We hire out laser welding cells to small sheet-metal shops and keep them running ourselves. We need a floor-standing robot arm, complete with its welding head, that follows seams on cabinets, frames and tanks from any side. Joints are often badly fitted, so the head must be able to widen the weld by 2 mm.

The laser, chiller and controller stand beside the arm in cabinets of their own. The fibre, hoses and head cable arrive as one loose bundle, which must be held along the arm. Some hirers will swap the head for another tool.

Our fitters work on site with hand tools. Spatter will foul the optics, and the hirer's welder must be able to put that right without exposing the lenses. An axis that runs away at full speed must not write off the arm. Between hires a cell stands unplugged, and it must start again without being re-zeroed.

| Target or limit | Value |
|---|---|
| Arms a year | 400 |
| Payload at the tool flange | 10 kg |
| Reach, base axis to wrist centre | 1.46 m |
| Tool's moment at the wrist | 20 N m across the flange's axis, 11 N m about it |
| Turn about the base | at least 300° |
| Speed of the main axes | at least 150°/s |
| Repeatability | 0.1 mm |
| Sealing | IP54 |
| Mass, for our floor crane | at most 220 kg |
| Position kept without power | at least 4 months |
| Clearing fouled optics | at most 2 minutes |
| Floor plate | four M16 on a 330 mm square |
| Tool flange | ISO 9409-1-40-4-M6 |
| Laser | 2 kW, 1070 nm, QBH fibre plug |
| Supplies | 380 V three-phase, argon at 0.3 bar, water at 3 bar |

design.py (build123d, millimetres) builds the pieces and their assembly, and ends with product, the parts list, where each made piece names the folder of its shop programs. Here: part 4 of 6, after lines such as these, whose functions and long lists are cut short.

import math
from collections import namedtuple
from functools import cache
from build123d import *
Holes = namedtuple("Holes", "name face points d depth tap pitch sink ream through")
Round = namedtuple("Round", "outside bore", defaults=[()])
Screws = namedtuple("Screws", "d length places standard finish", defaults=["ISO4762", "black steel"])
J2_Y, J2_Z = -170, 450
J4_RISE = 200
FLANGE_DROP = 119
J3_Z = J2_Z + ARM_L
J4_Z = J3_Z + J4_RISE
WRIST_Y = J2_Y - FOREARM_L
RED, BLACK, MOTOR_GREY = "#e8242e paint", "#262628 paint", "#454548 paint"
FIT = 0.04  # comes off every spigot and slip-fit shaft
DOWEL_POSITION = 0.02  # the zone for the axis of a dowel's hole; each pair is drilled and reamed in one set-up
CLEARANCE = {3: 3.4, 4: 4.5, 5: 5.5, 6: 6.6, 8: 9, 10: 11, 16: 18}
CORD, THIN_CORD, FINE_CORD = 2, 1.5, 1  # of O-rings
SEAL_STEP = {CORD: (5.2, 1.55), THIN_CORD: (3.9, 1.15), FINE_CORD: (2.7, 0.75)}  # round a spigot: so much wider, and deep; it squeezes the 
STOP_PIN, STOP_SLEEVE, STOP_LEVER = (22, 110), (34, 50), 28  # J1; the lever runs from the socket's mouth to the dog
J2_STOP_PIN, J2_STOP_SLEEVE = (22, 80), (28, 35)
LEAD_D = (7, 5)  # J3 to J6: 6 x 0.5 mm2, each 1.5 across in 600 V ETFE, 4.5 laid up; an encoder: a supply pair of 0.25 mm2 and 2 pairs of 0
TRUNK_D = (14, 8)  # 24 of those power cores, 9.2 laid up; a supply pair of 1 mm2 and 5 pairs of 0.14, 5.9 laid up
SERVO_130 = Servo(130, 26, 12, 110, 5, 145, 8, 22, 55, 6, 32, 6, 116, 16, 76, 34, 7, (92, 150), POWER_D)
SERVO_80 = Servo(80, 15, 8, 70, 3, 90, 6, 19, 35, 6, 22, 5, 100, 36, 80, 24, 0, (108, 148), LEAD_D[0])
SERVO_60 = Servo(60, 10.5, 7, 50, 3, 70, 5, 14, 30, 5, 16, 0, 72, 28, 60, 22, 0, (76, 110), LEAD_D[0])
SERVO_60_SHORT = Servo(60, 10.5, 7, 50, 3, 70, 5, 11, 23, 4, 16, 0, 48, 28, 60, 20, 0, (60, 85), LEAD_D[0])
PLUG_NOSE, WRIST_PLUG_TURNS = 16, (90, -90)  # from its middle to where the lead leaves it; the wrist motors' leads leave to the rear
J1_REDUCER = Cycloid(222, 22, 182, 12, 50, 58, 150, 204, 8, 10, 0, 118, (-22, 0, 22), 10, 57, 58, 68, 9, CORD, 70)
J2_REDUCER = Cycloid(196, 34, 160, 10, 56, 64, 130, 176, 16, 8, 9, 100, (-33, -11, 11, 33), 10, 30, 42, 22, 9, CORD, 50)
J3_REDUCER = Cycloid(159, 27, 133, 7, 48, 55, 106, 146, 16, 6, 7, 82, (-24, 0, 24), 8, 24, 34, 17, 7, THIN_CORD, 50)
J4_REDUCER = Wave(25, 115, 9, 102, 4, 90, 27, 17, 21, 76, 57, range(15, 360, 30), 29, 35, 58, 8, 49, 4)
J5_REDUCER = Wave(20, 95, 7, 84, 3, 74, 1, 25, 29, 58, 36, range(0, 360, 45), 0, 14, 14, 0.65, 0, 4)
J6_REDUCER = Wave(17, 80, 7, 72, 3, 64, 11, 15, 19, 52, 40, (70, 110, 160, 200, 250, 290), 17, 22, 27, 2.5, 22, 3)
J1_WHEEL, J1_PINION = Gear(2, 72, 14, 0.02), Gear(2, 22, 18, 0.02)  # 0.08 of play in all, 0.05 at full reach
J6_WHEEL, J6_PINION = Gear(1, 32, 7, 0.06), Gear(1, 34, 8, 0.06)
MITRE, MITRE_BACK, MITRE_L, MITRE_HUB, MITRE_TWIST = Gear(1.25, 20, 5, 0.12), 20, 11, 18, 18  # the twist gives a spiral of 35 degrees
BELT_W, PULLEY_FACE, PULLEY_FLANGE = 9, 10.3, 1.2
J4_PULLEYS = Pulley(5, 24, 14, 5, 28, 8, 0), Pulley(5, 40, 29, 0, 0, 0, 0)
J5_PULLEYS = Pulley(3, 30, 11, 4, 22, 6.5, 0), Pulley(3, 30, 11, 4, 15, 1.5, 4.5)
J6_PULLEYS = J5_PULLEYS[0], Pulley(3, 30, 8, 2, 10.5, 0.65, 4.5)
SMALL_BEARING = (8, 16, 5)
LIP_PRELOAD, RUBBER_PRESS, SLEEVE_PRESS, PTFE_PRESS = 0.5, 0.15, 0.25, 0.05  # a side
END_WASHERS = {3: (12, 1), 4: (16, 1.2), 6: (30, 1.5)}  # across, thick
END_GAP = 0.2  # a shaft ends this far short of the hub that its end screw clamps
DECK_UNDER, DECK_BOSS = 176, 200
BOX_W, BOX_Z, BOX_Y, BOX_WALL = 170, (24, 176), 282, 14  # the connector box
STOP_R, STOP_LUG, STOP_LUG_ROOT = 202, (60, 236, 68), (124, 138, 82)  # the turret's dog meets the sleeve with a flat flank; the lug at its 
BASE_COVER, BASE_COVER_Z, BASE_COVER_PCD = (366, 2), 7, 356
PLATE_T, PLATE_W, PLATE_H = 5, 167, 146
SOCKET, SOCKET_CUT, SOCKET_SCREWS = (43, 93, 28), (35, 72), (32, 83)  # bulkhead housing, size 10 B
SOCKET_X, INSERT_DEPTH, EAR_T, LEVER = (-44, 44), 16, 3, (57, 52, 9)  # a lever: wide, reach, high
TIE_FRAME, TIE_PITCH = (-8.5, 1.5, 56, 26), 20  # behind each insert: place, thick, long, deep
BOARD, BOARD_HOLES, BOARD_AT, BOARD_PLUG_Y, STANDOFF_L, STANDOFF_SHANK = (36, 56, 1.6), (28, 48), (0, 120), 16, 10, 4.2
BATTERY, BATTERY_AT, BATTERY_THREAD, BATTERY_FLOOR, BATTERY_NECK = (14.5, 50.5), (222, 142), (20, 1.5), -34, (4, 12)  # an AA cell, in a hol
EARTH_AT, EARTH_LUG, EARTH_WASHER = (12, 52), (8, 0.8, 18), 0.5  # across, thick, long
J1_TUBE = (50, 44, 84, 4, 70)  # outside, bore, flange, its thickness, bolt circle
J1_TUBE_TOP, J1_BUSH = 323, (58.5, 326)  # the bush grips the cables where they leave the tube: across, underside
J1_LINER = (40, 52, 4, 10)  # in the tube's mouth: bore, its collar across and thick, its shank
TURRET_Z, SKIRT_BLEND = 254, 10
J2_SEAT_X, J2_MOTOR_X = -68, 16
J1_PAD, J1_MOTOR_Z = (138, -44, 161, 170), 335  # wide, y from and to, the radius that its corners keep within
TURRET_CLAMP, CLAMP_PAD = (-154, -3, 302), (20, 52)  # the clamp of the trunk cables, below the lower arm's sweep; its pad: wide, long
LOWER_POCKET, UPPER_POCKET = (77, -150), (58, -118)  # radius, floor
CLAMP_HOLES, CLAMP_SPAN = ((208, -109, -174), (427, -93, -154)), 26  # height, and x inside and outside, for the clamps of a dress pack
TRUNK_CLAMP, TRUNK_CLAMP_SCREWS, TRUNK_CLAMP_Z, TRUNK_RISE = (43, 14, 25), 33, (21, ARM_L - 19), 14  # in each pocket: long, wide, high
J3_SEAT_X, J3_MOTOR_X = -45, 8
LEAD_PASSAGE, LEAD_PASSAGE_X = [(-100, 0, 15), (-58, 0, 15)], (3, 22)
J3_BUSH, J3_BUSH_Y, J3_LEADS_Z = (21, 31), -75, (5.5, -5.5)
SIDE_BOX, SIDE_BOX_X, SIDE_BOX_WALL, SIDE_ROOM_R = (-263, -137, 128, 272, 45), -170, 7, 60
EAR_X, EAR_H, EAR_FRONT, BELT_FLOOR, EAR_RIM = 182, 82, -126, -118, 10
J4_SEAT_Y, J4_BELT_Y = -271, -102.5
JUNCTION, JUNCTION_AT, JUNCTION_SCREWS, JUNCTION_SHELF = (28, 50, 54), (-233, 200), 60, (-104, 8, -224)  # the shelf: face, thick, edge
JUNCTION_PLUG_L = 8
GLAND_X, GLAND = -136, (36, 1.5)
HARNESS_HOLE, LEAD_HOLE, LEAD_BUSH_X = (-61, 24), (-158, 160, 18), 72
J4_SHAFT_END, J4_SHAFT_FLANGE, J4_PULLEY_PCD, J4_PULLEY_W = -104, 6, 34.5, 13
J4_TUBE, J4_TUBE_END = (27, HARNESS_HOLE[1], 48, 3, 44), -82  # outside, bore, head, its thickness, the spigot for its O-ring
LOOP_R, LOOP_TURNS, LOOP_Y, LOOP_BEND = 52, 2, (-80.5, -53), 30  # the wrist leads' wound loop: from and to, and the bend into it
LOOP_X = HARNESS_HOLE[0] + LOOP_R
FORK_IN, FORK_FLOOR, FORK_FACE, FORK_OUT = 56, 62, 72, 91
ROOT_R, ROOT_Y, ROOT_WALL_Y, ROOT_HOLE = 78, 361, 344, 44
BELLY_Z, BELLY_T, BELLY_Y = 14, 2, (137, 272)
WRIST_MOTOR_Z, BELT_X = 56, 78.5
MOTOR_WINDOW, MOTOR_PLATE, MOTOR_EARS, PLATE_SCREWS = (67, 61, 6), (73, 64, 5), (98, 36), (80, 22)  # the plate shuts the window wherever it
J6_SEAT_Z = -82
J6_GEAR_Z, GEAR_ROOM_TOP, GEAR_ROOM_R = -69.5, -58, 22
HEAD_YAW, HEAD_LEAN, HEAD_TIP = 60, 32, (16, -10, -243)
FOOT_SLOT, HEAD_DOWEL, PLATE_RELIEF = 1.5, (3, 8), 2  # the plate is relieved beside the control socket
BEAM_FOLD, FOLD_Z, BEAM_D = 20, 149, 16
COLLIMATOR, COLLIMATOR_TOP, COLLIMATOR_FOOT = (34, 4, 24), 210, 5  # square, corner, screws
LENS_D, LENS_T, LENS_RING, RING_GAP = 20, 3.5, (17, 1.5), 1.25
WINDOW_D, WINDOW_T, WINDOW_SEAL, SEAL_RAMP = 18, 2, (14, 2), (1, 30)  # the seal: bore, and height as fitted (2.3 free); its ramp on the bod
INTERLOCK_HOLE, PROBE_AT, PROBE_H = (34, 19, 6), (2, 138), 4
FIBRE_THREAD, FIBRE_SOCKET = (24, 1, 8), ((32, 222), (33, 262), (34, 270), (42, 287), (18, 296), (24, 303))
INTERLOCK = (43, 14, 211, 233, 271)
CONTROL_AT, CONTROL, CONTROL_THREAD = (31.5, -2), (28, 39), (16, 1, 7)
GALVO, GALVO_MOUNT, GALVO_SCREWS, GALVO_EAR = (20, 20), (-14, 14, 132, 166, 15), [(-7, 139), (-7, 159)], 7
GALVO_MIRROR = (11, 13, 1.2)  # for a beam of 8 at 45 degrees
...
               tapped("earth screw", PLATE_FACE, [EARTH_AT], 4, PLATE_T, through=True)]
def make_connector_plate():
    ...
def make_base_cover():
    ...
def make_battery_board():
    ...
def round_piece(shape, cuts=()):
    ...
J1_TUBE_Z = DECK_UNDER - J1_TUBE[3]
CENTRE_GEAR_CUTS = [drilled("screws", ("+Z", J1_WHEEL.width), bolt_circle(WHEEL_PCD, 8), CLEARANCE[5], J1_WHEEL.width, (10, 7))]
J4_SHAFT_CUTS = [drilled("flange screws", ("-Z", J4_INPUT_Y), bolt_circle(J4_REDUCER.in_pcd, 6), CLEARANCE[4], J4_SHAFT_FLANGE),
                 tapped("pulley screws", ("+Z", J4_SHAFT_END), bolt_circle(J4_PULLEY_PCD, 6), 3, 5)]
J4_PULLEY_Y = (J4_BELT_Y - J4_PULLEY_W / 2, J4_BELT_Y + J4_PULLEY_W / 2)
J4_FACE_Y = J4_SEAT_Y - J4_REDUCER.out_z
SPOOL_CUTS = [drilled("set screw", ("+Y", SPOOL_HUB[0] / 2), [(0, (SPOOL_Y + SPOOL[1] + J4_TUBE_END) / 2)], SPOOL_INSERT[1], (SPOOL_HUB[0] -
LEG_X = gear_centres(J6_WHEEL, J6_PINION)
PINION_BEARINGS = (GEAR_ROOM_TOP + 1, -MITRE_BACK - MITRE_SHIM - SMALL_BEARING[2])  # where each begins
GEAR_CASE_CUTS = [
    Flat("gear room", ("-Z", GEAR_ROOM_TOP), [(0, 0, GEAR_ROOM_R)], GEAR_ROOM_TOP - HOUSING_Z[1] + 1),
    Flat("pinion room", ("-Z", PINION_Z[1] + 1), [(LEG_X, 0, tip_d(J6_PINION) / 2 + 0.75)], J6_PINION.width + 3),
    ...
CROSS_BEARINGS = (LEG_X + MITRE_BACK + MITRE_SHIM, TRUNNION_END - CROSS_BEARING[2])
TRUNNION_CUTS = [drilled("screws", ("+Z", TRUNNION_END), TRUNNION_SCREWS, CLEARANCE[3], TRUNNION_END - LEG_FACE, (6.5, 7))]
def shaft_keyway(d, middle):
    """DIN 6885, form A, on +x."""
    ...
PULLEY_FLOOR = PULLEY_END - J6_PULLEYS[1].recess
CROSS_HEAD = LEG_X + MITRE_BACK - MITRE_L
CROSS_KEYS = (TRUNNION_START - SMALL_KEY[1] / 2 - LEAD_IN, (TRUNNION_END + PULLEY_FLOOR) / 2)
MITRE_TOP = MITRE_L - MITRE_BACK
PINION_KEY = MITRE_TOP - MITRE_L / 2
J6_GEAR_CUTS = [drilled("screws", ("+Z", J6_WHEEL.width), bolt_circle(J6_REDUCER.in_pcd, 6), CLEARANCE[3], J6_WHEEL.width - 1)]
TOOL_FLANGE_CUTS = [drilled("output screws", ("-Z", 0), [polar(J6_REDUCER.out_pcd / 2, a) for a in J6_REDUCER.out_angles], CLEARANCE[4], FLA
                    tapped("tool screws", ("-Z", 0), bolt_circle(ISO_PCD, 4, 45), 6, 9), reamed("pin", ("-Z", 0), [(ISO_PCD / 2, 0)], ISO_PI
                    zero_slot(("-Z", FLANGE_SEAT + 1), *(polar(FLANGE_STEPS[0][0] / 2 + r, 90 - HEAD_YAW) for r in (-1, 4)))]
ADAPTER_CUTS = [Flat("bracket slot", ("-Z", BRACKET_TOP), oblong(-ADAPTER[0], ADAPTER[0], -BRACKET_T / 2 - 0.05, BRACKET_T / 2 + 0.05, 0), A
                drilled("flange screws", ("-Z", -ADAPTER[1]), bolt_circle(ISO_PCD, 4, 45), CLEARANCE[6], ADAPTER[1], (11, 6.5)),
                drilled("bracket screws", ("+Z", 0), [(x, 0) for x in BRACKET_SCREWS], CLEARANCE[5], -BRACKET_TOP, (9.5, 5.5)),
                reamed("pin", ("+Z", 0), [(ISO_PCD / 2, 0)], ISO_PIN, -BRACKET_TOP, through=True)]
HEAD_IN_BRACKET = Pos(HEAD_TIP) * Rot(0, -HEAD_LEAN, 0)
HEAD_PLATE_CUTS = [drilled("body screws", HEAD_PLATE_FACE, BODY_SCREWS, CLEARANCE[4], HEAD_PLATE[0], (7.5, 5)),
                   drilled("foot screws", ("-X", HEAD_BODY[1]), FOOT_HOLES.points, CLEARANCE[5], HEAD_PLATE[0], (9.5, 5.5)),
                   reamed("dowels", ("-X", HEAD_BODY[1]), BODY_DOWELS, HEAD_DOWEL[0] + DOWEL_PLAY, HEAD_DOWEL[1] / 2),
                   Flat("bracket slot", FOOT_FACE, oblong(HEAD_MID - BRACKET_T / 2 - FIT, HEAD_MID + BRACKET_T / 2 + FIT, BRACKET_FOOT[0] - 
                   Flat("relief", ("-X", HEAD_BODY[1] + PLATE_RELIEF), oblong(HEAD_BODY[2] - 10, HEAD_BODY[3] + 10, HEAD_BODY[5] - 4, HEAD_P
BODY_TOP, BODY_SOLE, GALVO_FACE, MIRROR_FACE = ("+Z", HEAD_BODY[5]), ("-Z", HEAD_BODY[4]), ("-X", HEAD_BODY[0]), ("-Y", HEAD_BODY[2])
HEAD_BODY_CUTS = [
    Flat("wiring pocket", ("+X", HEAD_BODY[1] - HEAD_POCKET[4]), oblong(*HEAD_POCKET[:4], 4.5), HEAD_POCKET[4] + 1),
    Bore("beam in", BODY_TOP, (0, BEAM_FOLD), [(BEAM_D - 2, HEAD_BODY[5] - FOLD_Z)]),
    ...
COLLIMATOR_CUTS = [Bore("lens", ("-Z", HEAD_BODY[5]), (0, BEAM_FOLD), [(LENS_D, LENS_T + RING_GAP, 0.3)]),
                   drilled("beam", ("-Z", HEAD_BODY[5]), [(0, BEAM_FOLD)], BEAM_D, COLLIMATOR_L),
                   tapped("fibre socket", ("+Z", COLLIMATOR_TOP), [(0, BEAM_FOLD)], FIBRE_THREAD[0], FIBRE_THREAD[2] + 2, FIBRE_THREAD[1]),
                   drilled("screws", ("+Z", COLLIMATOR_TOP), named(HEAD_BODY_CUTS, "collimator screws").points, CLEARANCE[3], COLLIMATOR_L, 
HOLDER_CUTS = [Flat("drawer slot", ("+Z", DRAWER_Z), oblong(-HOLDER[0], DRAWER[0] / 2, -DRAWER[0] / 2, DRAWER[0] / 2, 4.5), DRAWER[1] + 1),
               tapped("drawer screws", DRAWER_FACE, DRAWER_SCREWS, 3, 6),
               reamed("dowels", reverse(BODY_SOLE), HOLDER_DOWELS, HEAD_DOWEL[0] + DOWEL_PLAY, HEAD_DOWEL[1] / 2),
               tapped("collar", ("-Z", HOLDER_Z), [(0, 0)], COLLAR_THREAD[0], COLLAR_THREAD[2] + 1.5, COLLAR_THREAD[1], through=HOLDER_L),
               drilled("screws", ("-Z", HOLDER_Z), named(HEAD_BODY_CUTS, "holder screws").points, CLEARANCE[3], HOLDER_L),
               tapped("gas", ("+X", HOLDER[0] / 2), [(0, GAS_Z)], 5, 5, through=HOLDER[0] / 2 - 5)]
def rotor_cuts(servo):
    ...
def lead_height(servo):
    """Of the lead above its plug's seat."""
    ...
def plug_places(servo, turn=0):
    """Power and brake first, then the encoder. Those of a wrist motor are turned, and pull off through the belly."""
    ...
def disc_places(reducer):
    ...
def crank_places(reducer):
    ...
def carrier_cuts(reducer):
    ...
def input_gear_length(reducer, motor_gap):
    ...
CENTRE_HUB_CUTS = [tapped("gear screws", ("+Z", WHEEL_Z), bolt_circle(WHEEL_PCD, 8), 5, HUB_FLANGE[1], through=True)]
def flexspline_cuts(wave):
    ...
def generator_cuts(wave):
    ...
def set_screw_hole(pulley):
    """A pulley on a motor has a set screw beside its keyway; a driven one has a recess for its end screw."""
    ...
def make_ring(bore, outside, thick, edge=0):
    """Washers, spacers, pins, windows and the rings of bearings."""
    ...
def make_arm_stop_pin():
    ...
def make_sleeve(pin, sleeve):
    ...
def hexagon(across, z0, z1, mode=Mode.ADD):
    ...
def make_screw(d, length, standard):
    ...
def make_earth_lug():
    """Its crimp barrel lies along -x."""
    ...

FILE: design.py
def make_tube_liner():
    bore, collar, thick, shank = J1_LINER
    with BuildPart() as liner:
        turned([(bore / 2, -thick, 3), (collar / 2, -thick, 1), (collar / 2, 0), (J1_TUBE[1] / 2, 0), (J1_TUBE[1] / 2, shank, 0.5), (bore / 2, shank, 1)])
    return liner.part


@cache
def make_thumb_screw():
    return round_piece(Round(stepped(-8, (3, 0), (8, 3), edge=0.4)))


def make_window_seal():
    (bore, high), r = WINDOW_SEAL, WINDOW_D / 2 + PTFE_PRESS
    with BuildPart() as seal:
        turned([(bore / 2, 0), (r, 0, 0.2), (r, high, 0.5), (bore / 2, high), (bore / 2, high - 0.4), (r - 0.6, high - 0.4, 0.5), (r - 0.6, 0.4, 0.5), (bore / 2, 0.4)])
    return seal.part


def make_relief_valve():
    with BuildPart() as valve:
        lathed(Round(stepped(-5.5, (6, 0), (6.5, 6), (4, 7), edge=0.4)))
        hexagon(7, 0, 3)
    return valve.part


@cache
def make_lens():
    """Plano-convex, flat side down."""
    with BuildPart() as lens:
        turned([(0, 0), (LENS_D / 2 - FIT, 0), (LENS_D / 2 - FIT, LENS_T), (BEAM_D / 2 - 1.5, LENS_T), (BEAM_D / 4, LENS_T + 0.3, 20), (0, LENS_T + 0.35)])
    return lens.part


# ======== Bought: electrical parts and optics


@cache
def make_base_connector():
    """A bulkhead housing of size 10 B with its insert, its two locking levers, and the frame that the cables are tied to."""
    w, long, high = SOCKET[0] / 2, SOCKET[1] / 2, SOCKET[2]
    u, v = SOCKET_CUT[0] / 2, SOCKET_CUT[1] / 2
    with BuildPart() as housing:
        block(("+Z", 0), oblong(-w, w, -long, long, 4), EAR_T)
        block(("+Z", EAR_T), oblong(-w, w, -v, v, 4), high - EAR_T)
        block(("+Z", high / 2), oblong(-u, u, 4 - v, v - 4, 3), high, mode=CUT)
        block(("-Z", 0), oblong(0.5 - u, u - 0.5, 0.5 - v, v - 0.5, 2), INSERT_DEPTH)
        block(("+X", TIE_FRAME[0]), oblong(-TIE_FRAME[2] / 2, TIE_FRAME[2] / 2, -INSERT_DEPTH - TIE_FRAME[3], 0, 3), TIE_FRAME[1])
        with Locations((TIE_FRAME[0], 0, 6 - INSERT_DEPTH - TIE_FRAME[3])), GridLocations(0, TIE_PITCH, 1, 3), GridLocations(0, 11, 1, 2):
            Box(4 * TIE_FRAME[1], 2, 4, mode=CUT)
        with Locations((0, 0, high / 2)), GridLocations(8, 8, 3, 7):
            Cylinder(1.5, 8, align=ON_FLOOR)
        with BuildSketch(Plane.XY.offset(high - 2 - LEVER[2])) as levers:
            RectangleRounded(LEVER[0], 2 * LEVER[1], 6)
            Rectangle(2 * w, 2 * LEVER[1] - 10, mode=CUT)
            Rectangle(LEVER[0], v, mode=CUT)
        extrude(levers.sketch, LEVER[2])
        machine([drilled("screws", ("+Z", EAR_T), grid(*SOCKET_SCREWS), CLEARANCE[4], EAR_T - 0.5)])
    return housing.part


def make_junction_block():
    """Its sockets are on +x: the two trunks in the middle, the eight leads in two rows near its foot."""
    wide, long, high = JUNCTION
    ears = [(0, s * JUNCTION_SCREWS / 2) for s in (-1, 1)]
    with BuildPart() as box:
        block(("+Z", 0), oblong(-wide / 2, wide / 2, -long / 2, long / 2, 3), high)
        block(("+Z", 0), [(*ear, 5) for ear in ears], EAR_T)
        for x, z, d in JUNCTION_SOCKETS:
            block(("+X", wide / 2), [(JUNCTION_AT[1] - z, JUNCTION_SHELF[0] - x, d / 2 + 0.8)], JUNCTION_PLUG_L)
        machine([drilled("screws", ("+Z", EAR_T), ears, CLEARANCE[4], EAR_T)])
    return box.part


def make_battery_holder():
    """Its hexagon seals on the wall."""
    with BuildPart() as holder:
        lathed(Round(stepped(BATTERY_FLOOR - 3, (BATTERY[0] + 3.5, -BOX_WALL), (BATTERY_THREAD[0], BATTERY_NECK[1]))))
        hexagon(27, 0, BATTERY_NECK[0])
        ring(0, BATTERY[0] + 0.5, BATTERY_FLOOR, BATTERY_NECK[1], mode=CUT)
    return holder.part


def make_battery_cap():
    top = BATTERY_FLOOR + BATTERY[1]
    return round_piece(Round(stepped(BATTERY_NECK[0], (26, top + 3), edge=1), bored(BATTERY_NECK[0], (BATTERY_THREAD[0], top), (0, top + 3), edge=0)))


def make_galvo():
    """The mirror motor in its mount, in the head's frame."""
    face, axis = GALVO_FACE[1], (BEAM_FOLD, FOLD_Z)
    with BuildPart() as galvo:
        block(GALVO_FACE, oblong(*GALVO_MOUNT[:4], 3), GALVO_MOUNT[4])
        turned([(0, face + 4), ((BEAM_D - 1 - FIT) / 2, face + 4), ((BEAM_D - 1 - FIT) / 2, face), (GALVO[0], face), (GALVO[0], face - GALVO[1], 4), (0, face - GALVO[1])], "X", axis)
        machine([drilled("screws", raised(GALVO_FACE, GALVO_MOUNT[4]), GALVO_SCREWS, CLEARANCE[3], GALVO_MOUNT[4], (6, GALVO_MOUNT[4] - GALVO_EAR)), drilled("rotor", ("+X", face + 4), [axis], 4.06, 18)])
    return galvo.part


def make_galvo_mirror():
    with BuildPart() as rotor:
        block(("+X", GALVO_FACE[1] - 14), [(BEAM_FOLD, FOLD_Z, 2)], 9.5 - GALVO_FACE[1])
        with Locations(Pos(0, BEAM_FOLD, FOLD_Z) * Rot(45, 0, 0)):
            Box(*GALVO_MIRROR, align=HANGING)
    return rotor.part


def make_fold_mirror():
    with BuildPart() as mirror_plug:
        block(MIRROR_FACE, oblong(*MIRROR_FLANGE[:4], 4), MIRROR_FLANGE[4])
        block(("+Y", MIRROR_FACE[1]), [(0, FOLD_Z, (BEAM_D - FIT) / 2)], BEAM_D / 2 - 1 - MIRROR_FACE[1])
        with Locations(Pos(0, 0, FOLD_Z) * Rot(45, 0, 0)):
            Box(BEAM_D + 2, 1.6 * BEAM_D, BEAM_D, align=HANGING, mode=CUT)
        machine([drilled("screws", raised(MIRROR_FACE, MIRROR_FLANGE[4]), named(HEAD_BODY_CUTS, "mirror screws").points, CLEARANCE[3], MIRROR_FLANGE[4], (6, MIRROR_FLANGE[4] - EAR_T)),
                 reamed("dowel", reverse(MIRROR_FACE), [MIRROR_DOWEL], HEAD_DOWEL[0], HEAD_DOWEL[1] / 2)])
    return mirror_plug.part


@cache
def make_hose_clip(clip=CLIP, screw=3):
    """A P-clip for the gas hose, or for the bundle."""
    bore, wide, thick, reach = clip
    with BuildPart() as clip:
        block(("+Z", 0), oblong(-wide / 2, reach, -wide / 2, wide / 2, 1), 2 * thick)
        block(("+Y", -wide / 2), [(reach, bore / 2 + thick + 0.2, bore / 2 + thick)], wide)
        block(("+Y", -wide / 2), [(reach, bore / 2 + thick + 0.2, bore / 2)], wide, mode=CUT)
        machine([drilled("screw", ("+Z", 2 * thick), [(0, 0)], CLEARANCE[screw], 2 * thick)])
    return clip.part


def make_socket_ring():
    """The QBH socket's three parts stand about its axis, at their heights in the head."""
    start = COLLIMATOR_TOP - FIBRE_THREAD[2]
    return round_piece(Round(stepped(start, (FIBRE_THREAD[0], COLLIMATOR_TOP), FIBRE_SOCKET[0]), bored(start, (BEAM_D, FIBRE_SOCKET[0][1]))))


def make_socket_barrel():
    """With the box of its interlock."""
    reach, wide, leg, low, top = INTERLOCK
    r = FIBRE_SOCKET[1][0] / 2
    with BuildPart() as barrel:
        ring(BEAM_D, 2 * r, FIBRE_SOCKET[0][1], FIBRE_SOCKET[1][1])
        block(("+Y", -wide / 2), filleted([(r - 4, FIBRE_SOCKET[0][1] + 2), (r + 1, FIBRE_SOCKET[0][1] + 2), (r + 1, leg), (r + 11, leg, 2), (r + 11, low, 3), (reach, low + 5, 3),
                                           (reach, top, 3), (r + 6, top, 2), (r + 6, FIBRE_SOCKET[1][1] - 1), (r - 4, FIBRE_SOCKET[1][1] - 1)]), wide)
        block(("+Z", FIBRE_SOCKET[1][1] - 1), [(r + 3, 0, 1.5)], 7)  # the interlock's contact pin
        block(("-Y", 2 - r), [(0, FIBRE_SOCKET[0][1] + 6, 2)], 2.6)  # the head of its locking screw
    return barrel.part


def make_socket_nut():
    """The bayonet nut, shut by its dust cap."""
    start = FIBRE_SOCKET[1][1]
    return round_piece(Round(stepped(start, *FIBRE_SOCKET[2:], edge=1.5), bored(start, (BEAM_D, FIBRE_SOCKET[3][1]), (0, FIBRE_SOCKET[-1][1]), edge=0)))


def make_probe():
    with BuildPart() as probe:
        ring(0, 3, -5, 0, 0.3)
        hexagon(5.5, 0, PROBE_H)
    return probe.part


def make_control_socket():
    return round_piece(Round(stepped(-CONTROL_THREAD[2], (CONTROL_THREAD[0], 0), (CONTROL[0], 12), (CONTROL[0] - 1, CONTROL[1]), edge=1.2), bored(-CONTROL_THREAD[2], (9, 8), (0, CONTROL[1]), edge=0)))


# ======== Where the pieces stand

HERE = Location()
ARM_AT, ELBOW_AT, WRIST_AT = Pos(0, J2_Y, J2_Z), Pos(0, J2_Y, J3_Z), Pos(0, WRIST_Y, J4_Z)
FLANGE_AT = WRIST_AT * Pos(0, 0, -FLANGE_DROP) * Rot(0, 0, HEAD_YAW)
HEAD_AT = FLANGE_AT * HEAD_IN_BRACKET

J1_AT, J2_AT, J3_AT = seat(("-Z", TURRET_Z)), seat(("-X", J2_SEAT_X), J2), ELBOW_AT * seat(("-X", J3_SEAT_X))
J2_CARRIER_AT, J3_CARRIER_AT = J2_AT * Rot(0, 0, -30), J3_AT * Rot(0, 0, -90)
J4_AT, J5_AT, J6_AT = ELBOW_AT * seat(("-Y", J4_SEAT_Y), J4), WRIST_AT * seat(("+X", J5_FLANGE_X)), WRIST_AT * seat(("-Z", J6_SEAT_Z))
J4_AXIS_AT = ELBOW_AT * seat(("+Y", 0), J4)

J5_SLOPE, J6_SLOPE = (math.degrees(math.atan2(z, y)) for y, z in (J5_MOTOR, J6_MOTOR))
PINION_TURN = J6_SLOPE - 180 / MITRE.teeth  # each gear is turned into mesh with the one before
J6_GEAR_TURN = (180 - PINION_TURN * J6_PINION.teeth) / J6_WHEEL.teeth
CROSS_AT = WRIST_AT * seat(("+X", 0), turn=J6_SLOPE)
PINION_SHAFT_AT = WRIST_AT * Pos(LEG_X, 0, 0) * Rot(0, 0, PINION_TURN)
J6_GEAR_AT = WRIST_AT * Pos(0, 0, J6_GEAR_Z) * Rot(0, 0, J6_GEAR_TURN)
J1_PINION_AT = Pos(0, J1_CENTRES, J1_MOTOR_Z - SERVO_130.shaft_l - END_GAP)

J4_BELT_AT = J4_AXIS_AT * Pos(0, 0, J4_BELT_Y)
J5_BELT_AT, J6_BELT_AT = WRIST_AT * seat(("-X", -BELT_X), turn=-J5_SLOPE), WRIST_AT * seat(("+X", BELT_X), turn=J6_SLOPE)
J4_PULLEY_AT = J4_BELT_AT * Pos(J4_MOTOR[0], 0, 0)
WRIST_PULLEYS_AT = [J5_BELT_AT * Pos(math.hypot(*J5_MOTOR), 0, 0), J6_BELT_AT * Pos(math.hypot(*J6_MOTOR), 0, 0)]

MAIN_MOTORS_AT = [seat(("-Z", J1_MOTOR_Z), (0, J1_CENTRES), 90), seat(("-X", J2_MOTOR_X), J2)]
MAIN_ROTORS_AT = [MAIN_MOTORS_AT[0] * Rot(0, 0, -90), MAIN_MOTORS_AT[1]]
J3_MOTOR_AT, J4_MOTOR_AT = ELBOW_AT * seat(("-X", J3_MOTOR_X), turn=90), ELBOW_AT * seat(("+Y", EAR_FRONT), J4_MOTOR)
WRIST_MOTORS_AT = [WRIST_AT * seat(("-X", -FORK_FLOOR), J5_MOTOR), WRIST_AT * seat(("+X", FORK_FLOOR), J6_MOTOR, 180)]
WRIST_ROTORS_AT = [at * Pos(0, 0, FORK_FLOOR - BELT_X) for at in WRIST_PULLEYS_AT]
SLIDER_AT = ELBOW_AT * seat(("+Y", BELT_FLOOR), J4_MOTOR)
J2_GAP, J3_GAP = J2_MOTOR_X - J2_SEAT_X, J3_MOTOR_X - J3_SEAT_X

CONNECTORS_AT = [seat(PLATE_FACE, (x, BOX_MID)) for x in SOCKET_X]
BOARD_FACE = ("-Y", PLATE_FACE[1] - STANDOFF_L)
BATTERY_PLACE, JUNCTION_PLACE = seat(("+X", BOX_W / 2), BATTERY_AT), ELBOW_AT * seat(("-X", JUNCTION_SHELF[0]), JUNCTION_AT)
GLAND_AT = ELBOW_AT * seat(named(ELBOW_CUTS, "gland").face, (GLAND_X, J4_RISE))
TRUNK_CLAMPS_AT = [*(ARM_AT * seat(("-X", pocket[1]), (0, z)) for pocket, z in zip((LOWER_POCKET, UPPER_POCKET), TRUNK_CLAMP_Z)), Pos(TURRET_CLAMP) * Rot(0, 0, -90)]
J3_BUSH_X = sum(LEAD_PASSAGE_X) / 2
WRIST_LEADS = [(4, -4, LEAD_D[0]), (-4, -4, LEAD_D[1]), (4, 4, LEAD_D[0]), (-4, 4, LEAD_D[1])]  # x and z in the bulkhead, and across: J5, then J6
WRIST_BUSHES_AT = [J4_AXIS_AT * Pos(HARNESS_HOLE[0], 0, BELT_FLOOR - BUSH_L - 2), J4_AXIS_AT * Pos(0, 0, J4_FACE_Y - J4_TUBE[3] + 1) * Rot(0, 0, 180)]
FIBRE_AT = HEAD_AT * Pos(0, BEAM_FOLD, 0)
GREASE_INLETS = [("J1", TURRET_CUTS, HERE), ("J2", TURRET_CUTS, HERE), ("J3", ELBOW_CUTS, ELBOW_AT), ("J6", GEAR_CASE_CUTS, WRIST_AT)]


def over(cuts, name, grip=0, at=HERE):
    """The places of the screws that go into these holes, their heads `grip` above them."""
    return [at * seat(raised(holes.face, grip), point) for holes in cuts if holes.name == name for point in holes.points]


def in_step(at, cord=CORD, side=1):
    """The place of an O-ring in its step, which lies on this side of the place's plane."""
    return at * Pos(0, 0, side * SEAL_STEP[cord][1] / 2)


def cranks(reducer, at):
    return [at * Pos(*point, 0) for point in crank_places(reducer)]


def discs(reducer, at):
    return [at * Pos(0, 0, z) for z in disc_places(reducer)[0]]


def seal_of(reducer, at):
    return at * seat(("-Z", reducer.nose - 0.5))


def between(places, bearing):
    return places[1] - places[0] - bearing[2]


def flange_screws(servo, motors):
    return [at * seat(("-Z", -servo.flange), point) for at in motors for point in bolt_circle(servo.pcd, 4, 45)]


def set_screws(pulleys, places, length):
    return [at * seat(("+Y", pulley.bore / 2 + length), set_screw_hole(pulley)[0].points[0]) for pulley, at in zip(pulleys, places)]

SMALL_BEARINGS_AT, CROSS_BEARINGS_AT = [PINION_SHAFT_AT * Pos(0, 0, z) for z in PINION_BEARINGS], [CROSS_AT * Pos(0, 0, z) for z in CROSS_BEARINGS]
J1_STOP_AT, J2_STOPS_AT, J3_STOP_AT = Pos(STOP_R, 0, STOP_Z), over(TURRET_CUTS, "stop pins"), over(ELBOW_CUTS, "stop pin", 0, ELBOW_AT)[0]
HEAD_DOWELS_AT = [place for name in ("mirror dowel", "holder dowels", "plate dowels") for place in over(HEAD_BODY_CUTS, name, -HEAD_DOWEL[1] / 2, HEAD_AT)]
WATER_PORTS_AT = over(HEAD_BODY_CUTS, "water ports", 0, HEAD_AT)
BUNDLE_CLIPS_AT = [*(ARM_AT * seat(("-X", x), (-CLAMP_SPAN / 2, z), 180) for z, x in BUNDLE_SEATS), over(ELBOW_CUTS, "barrel pad screws", 0, ELBOW_AT)[0], over(FOREARM_CUTS, "pad screws", 0, WRIST_AT)[2]]
KEYS_AT = [at * seat(shaft_keyway(SMALL_BEARING[0], z).face, (0, z)) for at, z in ((PINION_SHAFT_AT, PINION_KEY), *((CROSS_AT, z) for z in CROSS_KEYS))]
SMALL_WASHERS_AT = [PINION_SHAFT_AT * Pos(0, 0, MITRE_TOP), CROSS_AT * Pos(0, 0, PULLEY_FLOOR), CROSS_AT * seat(("-Z", CROSS_HEAD))]
J5_WASHER_AT, J1_WASHER_AT = WRIST_AT * seat(("-X", -PULLEY_FLOOR)), J1_PINION_AT * seat(("-Z", 0))
SCREWS = {
    "Plate screw": Screws(5, 12, over(BASE_CUTS, "plate screws", PLATE_T)),
    "Connector screw": Screws(4, 8, over(PLATE_HOLES, "connector screws", EAR_T)),
    "Board screw": Screws(3, 6, [seat(raised(BOARD_FACE, BOARD[2]), point) for point in grid(*BOARD_HOLES, BOARD_AT)]),
    "Earth screw": Screws(4, 6, [seat(raised(PLATE_INSIDE, EARTH_LUG[1] + EARTH_WASHER), EARTH_AT)], finish="zinc steel"),
    "Base cover screw": Screws(4, 8, over(BASE_CUTS, "cover screws", BASE_COVER[1])),
    "Stop set screw": Screws(8, 20, over(BASE_CUTS, "stop set screw", 20 - STOP_WALL - FIT / 2), "ISO4026"),
    "Holding hole plug": Screws(8, 10, over(TURRET_CUTS, "holding holes", -1), "ISO4026"),
    "J1 tube screw": Screws(4, 12, over(BASE_CUTS, "tube screws", J1_TUBE[3])),
    "J1 carrier screw": Screws(10, 35, over(carrier_cuts(J1_REDUCER), "output", J1_OUT_Z - DECK_UNDER, J1_AT)),
    "J1 case screw": Screws(10, 40, over(TURRET_CUTS, "J1 case screws", J1_REDUCER.flange)),
    "Centre gear screw": Screws(5, 12, over(CENTRE_HUB_CUTS, "gear screws", J1_WHEEL.width - CENTRE_GEAR_CUTS[0].sink[1])),
    "J1 pinion screw": Screws(6, 16, [J1_WASHER_AT * Pos(0, 0, END_WASHERS[6][1])]),
    "J1 motor screw": Screws(8, 25, flange_screws(SERVO_130, MAIN_MOTORS_AT[:1])),
    "J2 motor screw": Screws(8, 25, flange_screws(SERVO_130, MAIN_MOTORS_AT[1:])),
    "J2 case screw": Screws(8, 40, over(TURRET_CUTS, "J2 case screws", J2_REDUCER.flange - J2_REDUCER.sink)),
    "J2 gear screw": Screws(6, 30, [MAIN_ROTORS_AT[1] * Pos(0, 0, input_gear_length(J2_REDUCER, J2_GAP))]),
    "J2 carrier screw": Screws(10, 35, over(carrier_cuts(J2_REDUCER), "output", J2_OUT_X - LOWER_POCKET[1], J2_CARRIER_AT)),
    "Trunk clamp screw": Screws(4, 30, over(ARM_CUTS, "trunk clamp screws", TRUNK_CLAMP[2], ARM_AT) + over(TURRET_CUTS, "trunk clamp screws", TRUNK_CLAMP[2])),
    "J3 carrier screw": Screws(8, 30, over(carrier_cuts(J3_REDUCER), "output", J3_OUT_X - UPPER_POCKET[1], J3_CARRIER_AT)),
    "J3 case screw": Screws(6, 35, over(ELBOW_CUTS, "J3 case screws", J3_REDUCER.flange - J3_REDUCER.sink, ELBOW_AT)),
    "J3 motor screw": Screws(6, 20, flange_screws(SERVO_80, [J3_MOTOR_AT])),
    "J3 gear screw": Screws(5, 22, [J3_MOTOR_AT * Pos(0, 0, input_gear_length(J3_REDUCER, J3_GAP))]),
    "J4 case screw": Screws(4, 16, over(ELBOW_CUTS, "J4 case screws", J4_REDUCER.flange, ELBOW_AT)),
    "J4 shaft screw": Screws(4, 12, over(generator_cuts(J4_REDUCER), "input", J4_SHAFT_FLANGE, J4_AT)),
    "J4 pulley screw": Screws(3, 12, over(J4_SHAFT_CUTS, "pulley screws", J4_PULLEY_Y[1] - J4_SHAFT_END, J4_AXIS_AT)),
    "J4 motor screw": Screws(5, 22, flange_screws(SERVO_60, [J4_MOTOR_AT])),
    "J4 set screw": Screws(4, 6, set_screws(J4_PULLEYS, [J4_PULLEY_AT], 6), "ISO4026"),
    "Spool set screw": Screws(3, 6, over(SPOOL_CUTS, "set screw", 6 - SPOOL_CUTS[0].depth, J4_AXIS_AT), "ISO4026"),
    "Tension screw": Screws(4, 20, over(ELBOW_CUTS, "tension screws", -named(ELBOW_CUTS, "tension screws").sink[1], ELBOW_AT), finish=RED),
    "Belt cover screw": Screws(4, 16, over(BELT_COVER_CUTS, "screws", -named(BELT_COVER_CUTS, "screws").sink[1], ELBOW_AT)),
    "Side cover screw": Screws(4, 12, over(SIDE_COVER_CUTS, "screws", -named(SIDE_COVER_CUTS, "screws").sink[1], ELBOW_AT)),
    "Junction screw": Screws(4, 10, over(ELBOW_CUTS, "junction screws", EAR_T, ELBOW_AT)),
    "J4 output screw": Screws(4, 20, over(flexspline_cuts(J4_REDUCER), "output", J4_OUT_Y - ROOT_WALL_Y, J4_AT), finish=RED),
    "Belly screw": Screws(4, 8, over(FOREARM_CUTS, "belly screws", BELLY_T, WRIST_AT)),
    "J5 case screw": Screws(3, 12, over(FOREARM_CUTS, "J5 case screws", J5_REDUCER.flange, WRIST_AT)),
    "J5 output screw": Screws(4, 12, over(flexspline_cuts(J5_REDUCER), "output", J5_HEAD_X - J5_OUT_X, J5_AT)),
    "J5 pulley screw": Screws(4, 8, [J5_WASHER_AT * Pos(0, 0, END_WASHERS[4][1])]),
    "Wrist motor screw": Screws(5, 12, flange_screws(SERVO_60_SHORT, WRIST_MOTORS_AT)),
    "Wrist set screw": Screws(3, 5, set_screws((J5_PULLEYS[0], J6_PULLEYS[0]), WRIST_PULLEYS_AT, 5), "ISO4026"),
    "Motor plate screw": Screws(4, 10, over(FOREARM_CUTS, "motor plate screws", MOTOR_PLATE[2], WRIST_AT)),
    "Fork cover screw": Screws(4, 25, over(FOREARM_CUTS, "cover screws", FORK_OUT - FORK_FACE, WRIST_AT), "ISO10642", RED),
    "Shaft end screw": Screws(3, 8, [at * Pos(0, 0, END_WASHERS[3][1]) for at in SMALL_WASHERS_AT]),
    "Gear case screw": Screws(4, 20, over(WRIST_CUTS, "gear case screws", -named(WRIST_CUTS, "gear case screws").sink[1], WRIST_AT)),
    "Trunnion screw": Screws(3, 16, over(TRUNNION_CUTS, "screws", -TRUNNION_CUTS[0].sink[1], WRIST_AT * seat(("+X", 0)))),
    "J6 case screw": Screws(3, 12, over(WRIST_CUTS, "J6 case screws", J6_REDUCER.flange, WRIST_AT)),
    "J6 gear screw": Screws(3, 10, over(J6_GEAR_CUTS, "screws", 0, J6_GEAR_AT)),
    "Flange screw": Screws(4, 12, over(TOOL_FLANGE_CUTS, "output screws", -TOOL_FLANGE_CUTS[0].sink[1], FLANGE_AT)),
    "Adapter screw": Screws(6, 12, over(ADAPTER_CUTS, "flange screws", -named(ADAPTER_CUTS, "flange screws").sink[1], FLANGE_AT), finish="stainless steel"),
    "Bracket screw": Screws(5, 12, over(ADAPTER_CUTS, "bracket screws", -named(ADAPTER_CUTS, "bracket screws").sink[1], FLANGE_AT), finish="stainless steel"),
    "Foot screw": Screws(5, 12, over(HEAD_PLATE_CUTS, "foot screws", -HEAD_PLATE_CUTS[1].sink[1], HEAD_AT), finish="stainless steel"),
    "Head plate screw": Screws(4, 12, over(HEAD_PLATE_CUTS, "body screws", -HEAD_PLATE_CUTS[0].sink[1], HEAD_AT), finish="stainless steel"),
    "Collimator screw": Screws(3, 35, over(COLLIMATOR_CUTS, "screws", -named(COLLIMATOR_CUTS, "screws").sink[1], HEAD_AT), finish="stainless steel"),
    "Holder screw": Screws(3, 25, over(HOLDER_CUTS, "screws", 0, HEAD_AT), finish="stainless steel"),
    "Water plug": Screws(5, 5, over(HEAD_BODY_CUTS, "water way", -0.3, HEAD_AT), "ISO4026", "stainless steel"),
    "Galvo screw": Screws(3, 12, over(HEAD_BODY_CUTS, "galvo screws", GALVO_EAR, HEAD_AT), finish="stainless steel"),
    "Mirror screw": Screws(3, 8, over(HEAD_BODY_CUTS, "mirror screws", EAR_T, HEAD_AT), finish="stainless steel"),
    "Clip screw": Screws(3, 6, over(HEAD_BODY_CUTS, "clip screw", 2 * CLIP[2], HEAD_AT), finish="stainless steel"),
    "Bundle clip screw": Screws(5, 10, [at * Pos(0, 0, 2 * BUNDLE_CLIP[2]) for at in BUNDLE_CLIPS_AT]),
}


def screws(name):
    d, length, places, standard, _ = SCREWS[name]
    return [(place, make_screw(d, length, standard)) for place in places]


# ======== Helpers for the product's lists

COUNT = {"Standoff": 4, "Grease nipple": 4, "Grease plug": 2, "Main motor O-ring": 2, "Motor plate": 2, "Gear case dowel": 2, "Mitre shim": 2, "Key": 3,
         "J2 stop pin": 2, "J2 stop sleeve": 2, "Head dowel": 5, "Water fitting": 2, "Drawer screw": 2, "Cross bearing outer ring": 2, "Cross bearing inner ring": 2,
         "Small bearing outer ring": 2, "Small bearing inner ring": 2, "Shaft end washer": 3, "Lens O-ring": 2, "Arm O-ring": 2, "Trunk clamp": 3, "Wrist lead bush": 2, "Bundle clip": 4,
         **{f"{joint} {part}": count for joint in ("J1", "J2", "J3") for part, count in (("main bearing", 2), ("cycloid disc", 2), ("crankshaft", 3))},
         **{name: len(entry.places) for name, entry in SCREWS.items()}}


def each(*names):
    """All copies of each piece; a name that ends in its number is one copy."""
    return [copy for name in names for copy in ([name] if name.split("-")[-1].isdigit() else [f"{name}-{k + 1}" for k in range(COUNT.get(name, 1))])]


def some(name, first, last):
    return [f"{name}-{k}" for k in range(first, last + 1)]


def motor(size, k=1):
    """What stands still of a motor."""
    return [f"{size} motor {part}-{k}" for part in ("stator", "brake", "encoder")] + some(f"{size} motor plug", 2 * k - 1, 2 * k)


def case_of(joint):
    return each(*(f"{joint} {part}" for part in ("reducer case", "main bearing", "output seal")))


def carrier_of(joint):
    return each(*(f"{joint} {part}" for part in ("carrier", "cycloid disc", "crankshaft")))


def housing_of(joint):
    return each(f"{joint} circular spline", f"{joint} crossed roller bearing", f"{joint} output seal")


def xyz(point):
    return [round(value, 3) for value in point]


def male(d, pitch, start, end):
    return {"male": True, "d": d, "pitch": pitch, "from": [0, 0, start], "to": [0, 0, end]}


def female(d, pitch, start, end):
    return {**male(d, pitch, start, end), "male": False}


def threads(cuts):
    return [{"male": False, "d": holes.tap, "pitch": holes.pitch, "from": xyz(seat(holes.face, point).position), "to": xyz(seat(raised(holes.face, -holes.depth), point).position)}
            for holes in cuts if isinstance(holes, Holes) and holes.tap for point in holes.points]


def dowelled(*pairs):
    """The tolerances of a piece that dowels locate: the first pair and the face that seats there are its datums."""
    inside = lambda holes: [xyz(seat(raised(holes.face, -holes.depth / 2), point).position) for point in holes.points]
    first = pairs[0]
    beside = seat(raised(first.face, -first.depth * first.through), (first.points[0][0] + first.d, first.points[0][1])).position
    return {"datums": [xyz(beside), *inside(first)], "features": [{"at": at, "size": "H7", "position": DOWEL_POSITION} for holes in pairs for at in inside(holes)]}


def made(name, material, finish, planned=()):
    return {name: {"folder": name.lower().replace(" ", "_"), "material": material, "finish": finish, **({"threads": planned} if planned else {})}}


def bought(name, sold_as, material, finish, grams, tapped_holes=(), **more):
    return {name: {"bought": sold_as, "material": material, "finish": finish, "grams": round(grams, 1), **({"threads": tapped_holes} if tapped_holes else {}), **more}}


def servo_pieces(size, rating, brake, servo, grams):
    sold_as = f"AC servo motor, {servo.frame} frame, 380 V, {rating}, IP65, with 24 V brake of {brake} N m, absolute encoder and plugs"
    return (bought(f"{size} motor stator", sold_as, "aluminium and copper", MOTOR_GREY, 0.6 * grams) | bought(f"{size} motor rotor", sold_as, "steel", "bright steel", 0.22 * grams, threads(rotor_cuts(servo)))
            | bought(f"{size} motor brake", sold_as, "steel", MOTOR_GREY, 0.14 * grams) | bought(f"{size} motor encoder", sold_as, "aluminium", MOTOR_GREY, 0.04 * grams)
            | bought(f"{size} motor plug", sold_as, "PA6", "#38383a plastic", 12))


def cycloid_pieces(joint, sold_as, reducer, grams, paint, input_name, input_threads=()):
    shares = (("reducer case", paint, 0.27), ("main bearing", "ground steel", 0.035), ("cycloid disc", "ground steel", 0.11), ("crankshaft", "ground steel", 0.016))
    return ({name: entry for part, finish, share in shares for name, entry in bought(f"{joint} {part}", sold_as, "alloy steel", finish, share * grams).items()}
            | bought(f"{joint} carrier", sold_as, "alloy steel", "ground steel", 0.37 * grams, threads(carrier_cuts(reducer))) | bought(f"{joint} output seal", sold_as, "rubber NBR", "black rubber", 20)
            | bought(input_name, sold_as, "alloy steel", "ground steel", 0.02 * grams, input_threads))


def wave_pieces(joint, sold_as, wave, grams):
    return (bought(f"{joint} circular spline", sold_as, "alloy steel", "black steel", 0.52 * grams) | bought(f"{joint} crossed roller bearing", sold_as, "bearing steel", "ground steel", 0.055 * grams)
            | bought(f"{joint} flexspline", sold_as, "alloy steel", "bright steel", 0.255 * grams, threads(flexspline_cuts(wave))) | bought(f"{joint} output seal", sold_as, "rubber NBR", "black rubber", 3)
            | bought(f"{joint} wave generator", sold_as, "alloy steel", "bright steel", 0.17 * grams, threads(generator_cuts(wave))))


def bearing_pieces(name, bearing, grams):
    sold_as = "thin section bearing {} x {} x {}, radial, sealed, C3 clearance".format(*bearing)
    return bought(f"{name} outer ring", sold_as, "bearing steel", "ground steel", 0.6 * grams) | bought(f"{name} inner ring", sold_as, "bearing steel", "ground steel", 0.4 * grams)


def o_ring(name, bore, cord=CORD):
    return {name: {"bought": f"ORING {bore:g}x{cord:g}"}}


def pulley_piece(name, pulley, grams):
    return bought(name, f"timing pulley HTD {pulley.pitch}M, {pulley.teeth} teeth, {BELT_W} mm belt, bore {pulley.bore} with keyway", "aluminium 6061", "aluminium", grams, threads(set_screw_hole(pulley)))


def belt_piece(name, pulleys, teeth):
    return bought(name, f"timing belt HTD {pulleys[0].pitch}M, {BELT_W} wide, endless, {teeth * pulleys[0].pitch} long, {teeth} teeth", "rubber", "black rubber", 15, flexible=True)


def hinge(name, on, moves, at, axis, limits=None):
    return {"name": name, "type": "hinge", "on": on, "moves": moves, "at": xyz(at.position), "axis": xyz(axis), **({"range": limits} if limits else {})}


def put(way, travel, *names):
    """way: where it comes from, as a vector or as the place whose z points there."""
    return {"put": each(*names), "from": xyz(way.z_axis.direction if isinstance(way, Location) else way), "travel": travel}


def screw_in(name, travel=None, first=1, last=None):
    entry = SCREWS[name]
    return put(entry.places[first - 1], travel or entry.length + 12, *some(name, first, last or len(entry.places)))


def group(name, way, travel, *steps, **more):
    """Built aside, starting from the copies listed first, then put in."""
    return [{"group": name, "steps": [{"put": each(*steps[0])}, *steps[1:]]}, {**put(way, travel), "put": ["@" + name], **more}]


def along(body, at, *points):
    return [(body, (at * Pos(*point)).position) for point in points]


def gripped(body, at, start, end):
    """A straight run through a bush, a clamp or a gland."""
    first, last = along(body, at, start, end)
    return [(*stop, last[1] - first[1]) for stop in (first, last)]


def into_plug(body, motor_at, servo, k, turn=0):
    at = motor_at * plug_places(servo, turn)[k]
    return [(body, (at * Pos(0, -PLUG_NOSE, lead_height(servo))).position, at.y_axis.direction)]


def heading(body, at, point, way):
    """A stop that the cable passes in this direction."""
    return gripped(body, at, point, Vector(point) + Vector(way))[:1]


def cable(d, stops, finish="black rubber"):
    """A stop without a direction of its own takes the mean of the runs before and after it."""
    through = []
    for k, (body, point, *given) in enumerate(stops):
        runs = [(b[1] - a[1]).normalized() for a, b in zip(stops[max(k - 1, 0) : k + 1], stops[max(k, 1) : k + 2])]
        through.append([body, xyz(point), xyz((given[0] if given else runs[0] + runs[-1]).normalized())])
    return {"d": d, "finish": finish, "through": through}


# ======== Cable ways

INSERT_Y, TIE_Y = PLATE_FACE[1] - INSERT_DEPTH, PLATE_FACE[1] - INSERT_DEPTH - TIE_FRAME[3]
JUNCTION_Y = JUNCTION_AT[0] + JUNCTION[0] / 2 + JUNCTION_PLUG_L
REARWARD, UPWARD = (0, 1, 0), (0, 0, 1)
WAYS = {  # the free points of each way: of the power cable, then of the signal cable
    "J1 in the base": ([(-62, 130, 72), (-112, 10, 56), (-99, -77, 50), (-49, -94, 54), (-7, -51, 73), (-6, 3, 123)],
                       [(62, 130, 72), (112, 10, 56), (98, -75, 50), (48, -98, 54), (13, -50, 72), (7, 3, 124)]),
    "J2 in the base": ([(-62, 130, 112), (-112, 10, 98), (-98, -76, 94), (-48, -101, 98), (-2, -67, 113), (6, -22, 140)],
                       [(62, 130, 112), (112, 10, 98), (100, -75, 94), (56, -104, 98), (20, -62, 110), (15, -10, 138)]),
    "trunk in the base": ([(-62, 130, 92), (-123, 10, 77), (-114, -79, 69), (-63, -105, 68), (-13, -79, 87), (-6, -19, 136)],
                          [(62, 130, 92), (112, 10, 77), (100, -75, 72), (52, -102, 76), (12, -60, 90), (4, -9, 130)]),
    "J1": ([(-2, 13, 381), (-16, 7, 406), (-43, 0, 416), (-72, -1, 404), (-88, 11, 372), (-87, 34, 337), (-82, 68, 328), (-75, 98, 352)], [(4, 17, 400), (-12, 7, 454), (-40, 4, 497)]),
    "J2": ([(17, -22, 369), (33, -50, 388), (40, -72, 395), (40, -92, 394), (34, -128, 380), (39, -145, 376), (51, -159, 375)],
           [(24, -14, 374), (44, -42, 379), (56, -82, 392), (63, -106, 394), (84, -119, 397), (110, -105, 396), (137, -74, 398), (159, -81, 401)]),
    "trunk on the turret": ([(-16, -8, 360), (-35, -8, 377), (-61, -8, 381), (-84, -8, 370), (-113, -8, 330), (-129, -8, 320)], [(-9, 4, 366), (-39, 5, 379), (-73, 5, 370), (-102, 5, 340), (-123, 5, 322)]),
    "trunk over J2": ([(-210, -2, 323), (-258, 20, 358), (-284, 26, 440), (-292, -36, 502), (-284, -128, 460)], [(-210, 11, 323), (-260, 34, 357), (-284, 40, 443), (-284, -32, 515), (-268, -138, 470)]),
    "trunk at J3": ([(-138, 6, 628), (-157, 11, 652)], [(-151, -10, 651), (-160, -7, 661)]),
    "trunk at the elbow": ([(-185, 27, 61), (-204, 45, 94), (-205, 49, 135), (-177, 21, 189), (-144, -40, 203)], [(-190, 8, 62), (-206, 32, 92), (-203, 35, 135), (-176, 4, 174), (-144, -46, 190)]),
    "J3 in the neck": ([(-64, -165, 176), (-33, -168, 158), (-8, -180, 126), (6, -150, 80), (11, -123, 32)], [(-86, -155, 170), (-48, -173, 153), (-4, -187, 116), (12, -154, 68), (12, -116, 14)]),
    "J3": ([(17, -54, 6), (29, -45, 7), (57, -45, 9)], [(21, -47, -6), (47, -44, -8), (71, -55, -9)]),
    "J4 in the barrel": ([(-40, -160, 186), (-27, -158, 181), (1, -171, 165), (22, -170, 158)], [(-87, -151, 186), (-47, -160, 176), (0, -161, 164), (27, -157, 162)]),
    "J4": ([(121, -163, 163)], [(126, -143, 157), (140, -153, 159)]),
    "J5 in the barrel": ([(-97, -182, 203), (-68, -160, 198)], [(-105, -176, 202), (-76, -155, 197)]),
    "J6 in the barrel": ([(-97, -182, 214), (-68, -160, 207)], [(-105, -176, 213), (-76, -155, 206)]),
    "J5": ([(-4, 346, -3)], [(5, 346, -3)]),
    "J6": ([(-16, 322, 12), (-23, 305, 15), (-23, 295, 16)], [(-9, 323, 19), (-29, 299, 21), (-32, 288, 20)]),
}


def up_j1(name, k):
    """From a connector's tie frame in a slack loop round the base, and through the J1 tube to the bush in the turret: 0.7 m takes the twist, and lets the plate come off."""
    place, tier = {"J1": (0, -1), "J2": (2, 1), "trunk": (4, 0)}[name]
    (x, y, _), z = J1_CABLES[place + k], BOX_MID + tier * TIE_PITCH
    return (gripped("base", HERE, (SOCKET_X[k], INSERT_Y, z), (SOCKET_X[k], TIE_Y, z)) + along("base", HERE, *WAYS[name + " in the base"][k]) + heading("base", HERE, (x, y, J1_TUBE_Z), UPWARD)
            + gripped("turret", HERE, (x, y, J1_TUBE_TOP - 10), (x, y, J1_BUSH[1] + BUSH_L)))


def to_j1(k):
    return up_j1("J1", k) + along("turret", HERE, *WAYS["J1"][k]) + into_plug("turret", MAIN_MOTORS_AT[0], SERVO_130, k)


def to_j2(k):
    return up_j1("J2", k) + along("turret", HERE, *WAYS["J2"][k]) + into_plug("turret", MAIN_MOTORS_AT[1], SERVO_130, k)

def trunk(k):
    """Down to the clamp on the turret, in a free arch outside the lower arm's sweep to the clamp at the J2 axis, up inside the lower arm to the clamp at the J3 axis,
    and in a free loop to the gland, which is tightened once the trunks are plugged in."""
    bend = 3.3 * TRUNK_D[0]
    a, gland_y = TRUNK_APART[k], SIDE_BOX[1] - 4.5
    lower, upper = (gripped("lower arm", ARM_AT, *((pocket[1] - TRUNK_RISE, a, z + side * TRUNK_CLAMP[1] / 2) for side in (-1, 1))) for pocket, z in zip((LOWER_POCKET, UPPER_POCKET), TRUNK_CLAMP_Z))
    return (up_j1("trunk", k) + along("turret", HERE, *WAYS["trunk on the turret"][k])
            + gripped("turret", TRUNK_CLAMPS_AT[2], *((a, side * TRUNK_CLAMP[1] / 2, TRUNK_RISE) for side in (1, -1))) + along("turret", HERE, *WAYS["trunk over J2"][k])
            + heading("lower arm", ARM_AT, (LOWER_POCKET[1] - TRUNK_RISE - bend, a, TRUNK_CLAMP_Z[0] - TRUNK_CLAMP[1] / 2 - bend), (1, 0, 0)) + lower
            + along("lower arm", ARM_AT, (-167, a, 72), (-159, a, 119), (-148, a, 165), (-138, a, 250), (-129, a, 350), (-124, a, 435), (-124, a, 505), (-130, a, 550)) + upper
            + along("lower arm", ARM_AT, *WAYS["trunk at J3"][k]) + along("elbow", ELBOW_AT, *WAYS["trunk at the elbow"][k])
            + gripped("elbow", ELBOW_AT, (GLAND_X, gland_y + 44, J4_RISE + a), (GLAND_X, JUNCTION_Y, J4_RISE + a)))


def battery_to_board(apart):
    x = BOARD_AT[0] + apart
    return (heading("base", HERE, (BOX_W / 2 + BATTERY_FLOOR - 3, BATTERY_AT[0], BATTERY_AT[1] - apart), (-1, 0, 0)) + along("base", HERE, (x + 20, 206, 138), (x + 4, 186, 120), (x, 204, 104))
            + heading("base", HERE, (x, BOARD_FACE[1] - BOARD[2], BOARD_AT[1] - BOARD_PLUG_Y), REARWARD))


def board_to_connector(apart):
    z = BOARD_AT[1] + BOARD_PLUG_Y
    return (heading("base", HERE, (BOARD_AT[0] + apart, BOARD_FACE[1] - BOARD[2], z), (0, -1, 0)) + along("base", HERE, (SOCKET_X[1] / 2, 250 + apart, z))
            + heading("base", HERE, (SOCKET_X[1] - apart, INSERT_Y, z - 4), REARWARD))


def from_junction(motor_number, k):
    x, z, _ = JUNCTION_SOCKETS[2 * (motor_number - 3) + k]
    return heading("elbow", ELBOW_AT, (x, JUNCTION_Y, z), REARWARD)


def to_j3(k):
    z = J3_LEADS_Z[k]
    return (from_junction(3, k) + along("elbow", ELBOW_AT, *WAYS["J3 in the neck"][k]) + gripped("elbow", ELBOW_AT, (J3_BUSH_X, J3_BUSH_Y, z), (J3_BUSH_X, J3_BUSH_Y + BUSH_L - 2, z))
            + along("elbow", ELBOW_AT, *WAYS["J3"][k]) + into_plug("elbow", J3_MOTOR_AT, SERVO_80, k))


def to_j4(k):
    y, z = LEAD_HOLE[0] + LEADS_APART[k], LEAD_HOLE[1]
    return (from_junction(4, k) + along("elbow", ELBOW_AT, *WAYS["J4 in the barrel"][k]) + gripped("elbow", ELBOW_AT, (LEAD_BUSH_X, y, z), (LEAD_BUSH_X + BUSH_L, y, z))
            + along("elbow", ELBOW_AT, *WAYS["J4"][k]) + into_plug("elbow", J4_MOTOR_AT, SERVO_60, k))


def wound_loop():
    """The middle of the wrist leads, from the bulkhead into the J4 tube: each place, the way there, and what is outward of it."""
    back, small = Vector(REARWARD), -HARNESS_HOLE[0] / (1 + math.sqrt(2))

    def on_circle(x, radius, turned_by, y):
        out = Vector(-1, 0, 0).rotate(Axis.Y, turned_by)
        return Vector(x, y, J4_RISE) + out * radius, back.cross(out), out

    places, start, end = [], math.degrees(LOOP_BEND / LOOP_R), 360 * LOOP_TURNS
    for rise in (0, math.pi / 4):  # out of the bulkhead
        point, way, out = on_circle(LOOP_X, LOOP_R, start * (1 - math.cos(rise)), LOOP_Y[0] - LOOP_BEND * (1 - math.sin(rise)))
        places.append((point, way * math.sin(rise) + back * math.cos(rise), out))
    count = 8 * LOOP_TURNS
    places += [on_circle(LOOP_X, LOOP_R, start + (end - start) * k / count, LOOP_Y[0] + (LOOP_Y[1] - LOOP_Y[0]) * k / count) for k in range(count + 1)]
    places += [on_circle(HARNESS_HOLE[0] + small, small, turned_by, LOOP_Y[1]) for turned_by in (45, 90, 135)]  # inward
    point, way, out = places[-1]
    return places + [(point + (way * math.sin(dip) - back * (1 - math.cos(dip))) * small, way * math.cos(dip) - back * math.sin(dip), out) for dip in (math.pi / 4, math.pi / 2)]


def to_wrist(n, k):
    """From the bush in the bulkhead twice round in the belt cover's dome, and loose through the lined J4 tube to the bush in its mouth.
    The 1 m between the bushes takes J4's 190 degrees each way: the loop winds and unwinds, and the rest is twist."""
    (u, v, _), x, joint = WRIST_LEADS[2 * n + k], HARNESS_HOLE[0], f"J{5 + n}"
    loop = [stop for point, way, out in wound_loop() for stop in heading("elbow", ELBOW_AT, point - (out * u + out.cross(way) * v) * LEADS_DRAWN_IN, way)]
    return (from_junction(5 + n, k) + along("elbow", ELBOW_AT, *WAYS[joint + " in the barrel"][k])
            + gripped("elbow", ELBOW_AT, (x + u, BELT_FLOOR - 12, J4_RISE + v), (x + u, BELT_FLOOR - 2, J4_RISE + v)) + loop
            + gripped("forearm", WRIST_AT, (-u, ROOT_Y + 20, v), (-u, ROOT_WALL_Y + 10, v)) + along("forearm", WRIST_AT, *WAYS[joint][k])
            + into_plug("forearm", WRIST_MOTORS_AT[n], SERVO_60_SHORT, k, WRIST_PLUG_TURNS[n]))


def from_control(dx, dy):
    return gripped("flange", HEAD_AT, *((CONTROL_AT[0] + dx, CONTROL_AT[1] + dy, BODY_TOP[1] + z) for z in (8, -CONTROL_THREAD[2])))


if __name__ == "__main__":
    assembly = Compound(children=[
        make_base(),  # Base-1
        make_base_cover(),  # Base cover-1
        make_connector_plate(),  # Connector plate-1
        CONNECTORS_AT[0] * make_base_connector(),  # Power connector-1
        CONNECTORS_AT[1] * make_base_connector(),  # Signal connector-1
        *[seat(("-Y", PLATE_FACE[1]), point) * make_ring(3, STANDOFF_SHANK, STANDOFF_L) for point in grid(*BOARD_HOLES, BOARD_AT)],  # Standoff
        seat(BOARD_FACE, BOARD_AT) * make_battery_board(),  # Battery board-1
        BATTERY_PLACE * make_battery_holder(),  # Battery holder-1
        BATTERY_PLACE * Pos(0, 0, BATTERY_FLOOR) * make_ring(0, *BATTERY, 0.5),  # Battery-1
        BATTERY_PLACE * make_battery_cap(),  # Battery cap-1
        seat(PLATE_INSIDE, EARTH_AT) * make_earth_lug(),  # Earth lug-1
        seat(raised(PLATE_INSIDE, EARTH_LUG[1]), EARTH_AT) * make_ring(4.3, EARTH_LUG[0], EARTH_WASHER),  # Earth washer-1
        J1_STOP_AT * Pos(0, 0, -STOP_DEPTH) * make_stop_pin(),  # Stop pin-1
        J1_STOP_AT * make_sleeve(STOP_PIN, STOP_SLEEVE),  # Stop sleeve-1
        *[at * Pos(0, 0, -J2_STOP_DEPTH) * make_j2_stop_pin() for at in J2_STOPS_AT],  # J2 stop pin
        *[at * make_sleeve(J2_STOP_PIN, J2_STOP_SLEEVE) for at in J2_STOPS_AT],  # J2 stop sleeve
        J3_STOP_AT * Pos(0, 0, -ARM_STOP_DEPTH) * make_arm_stop_pin(),  # Arm stop pin-1
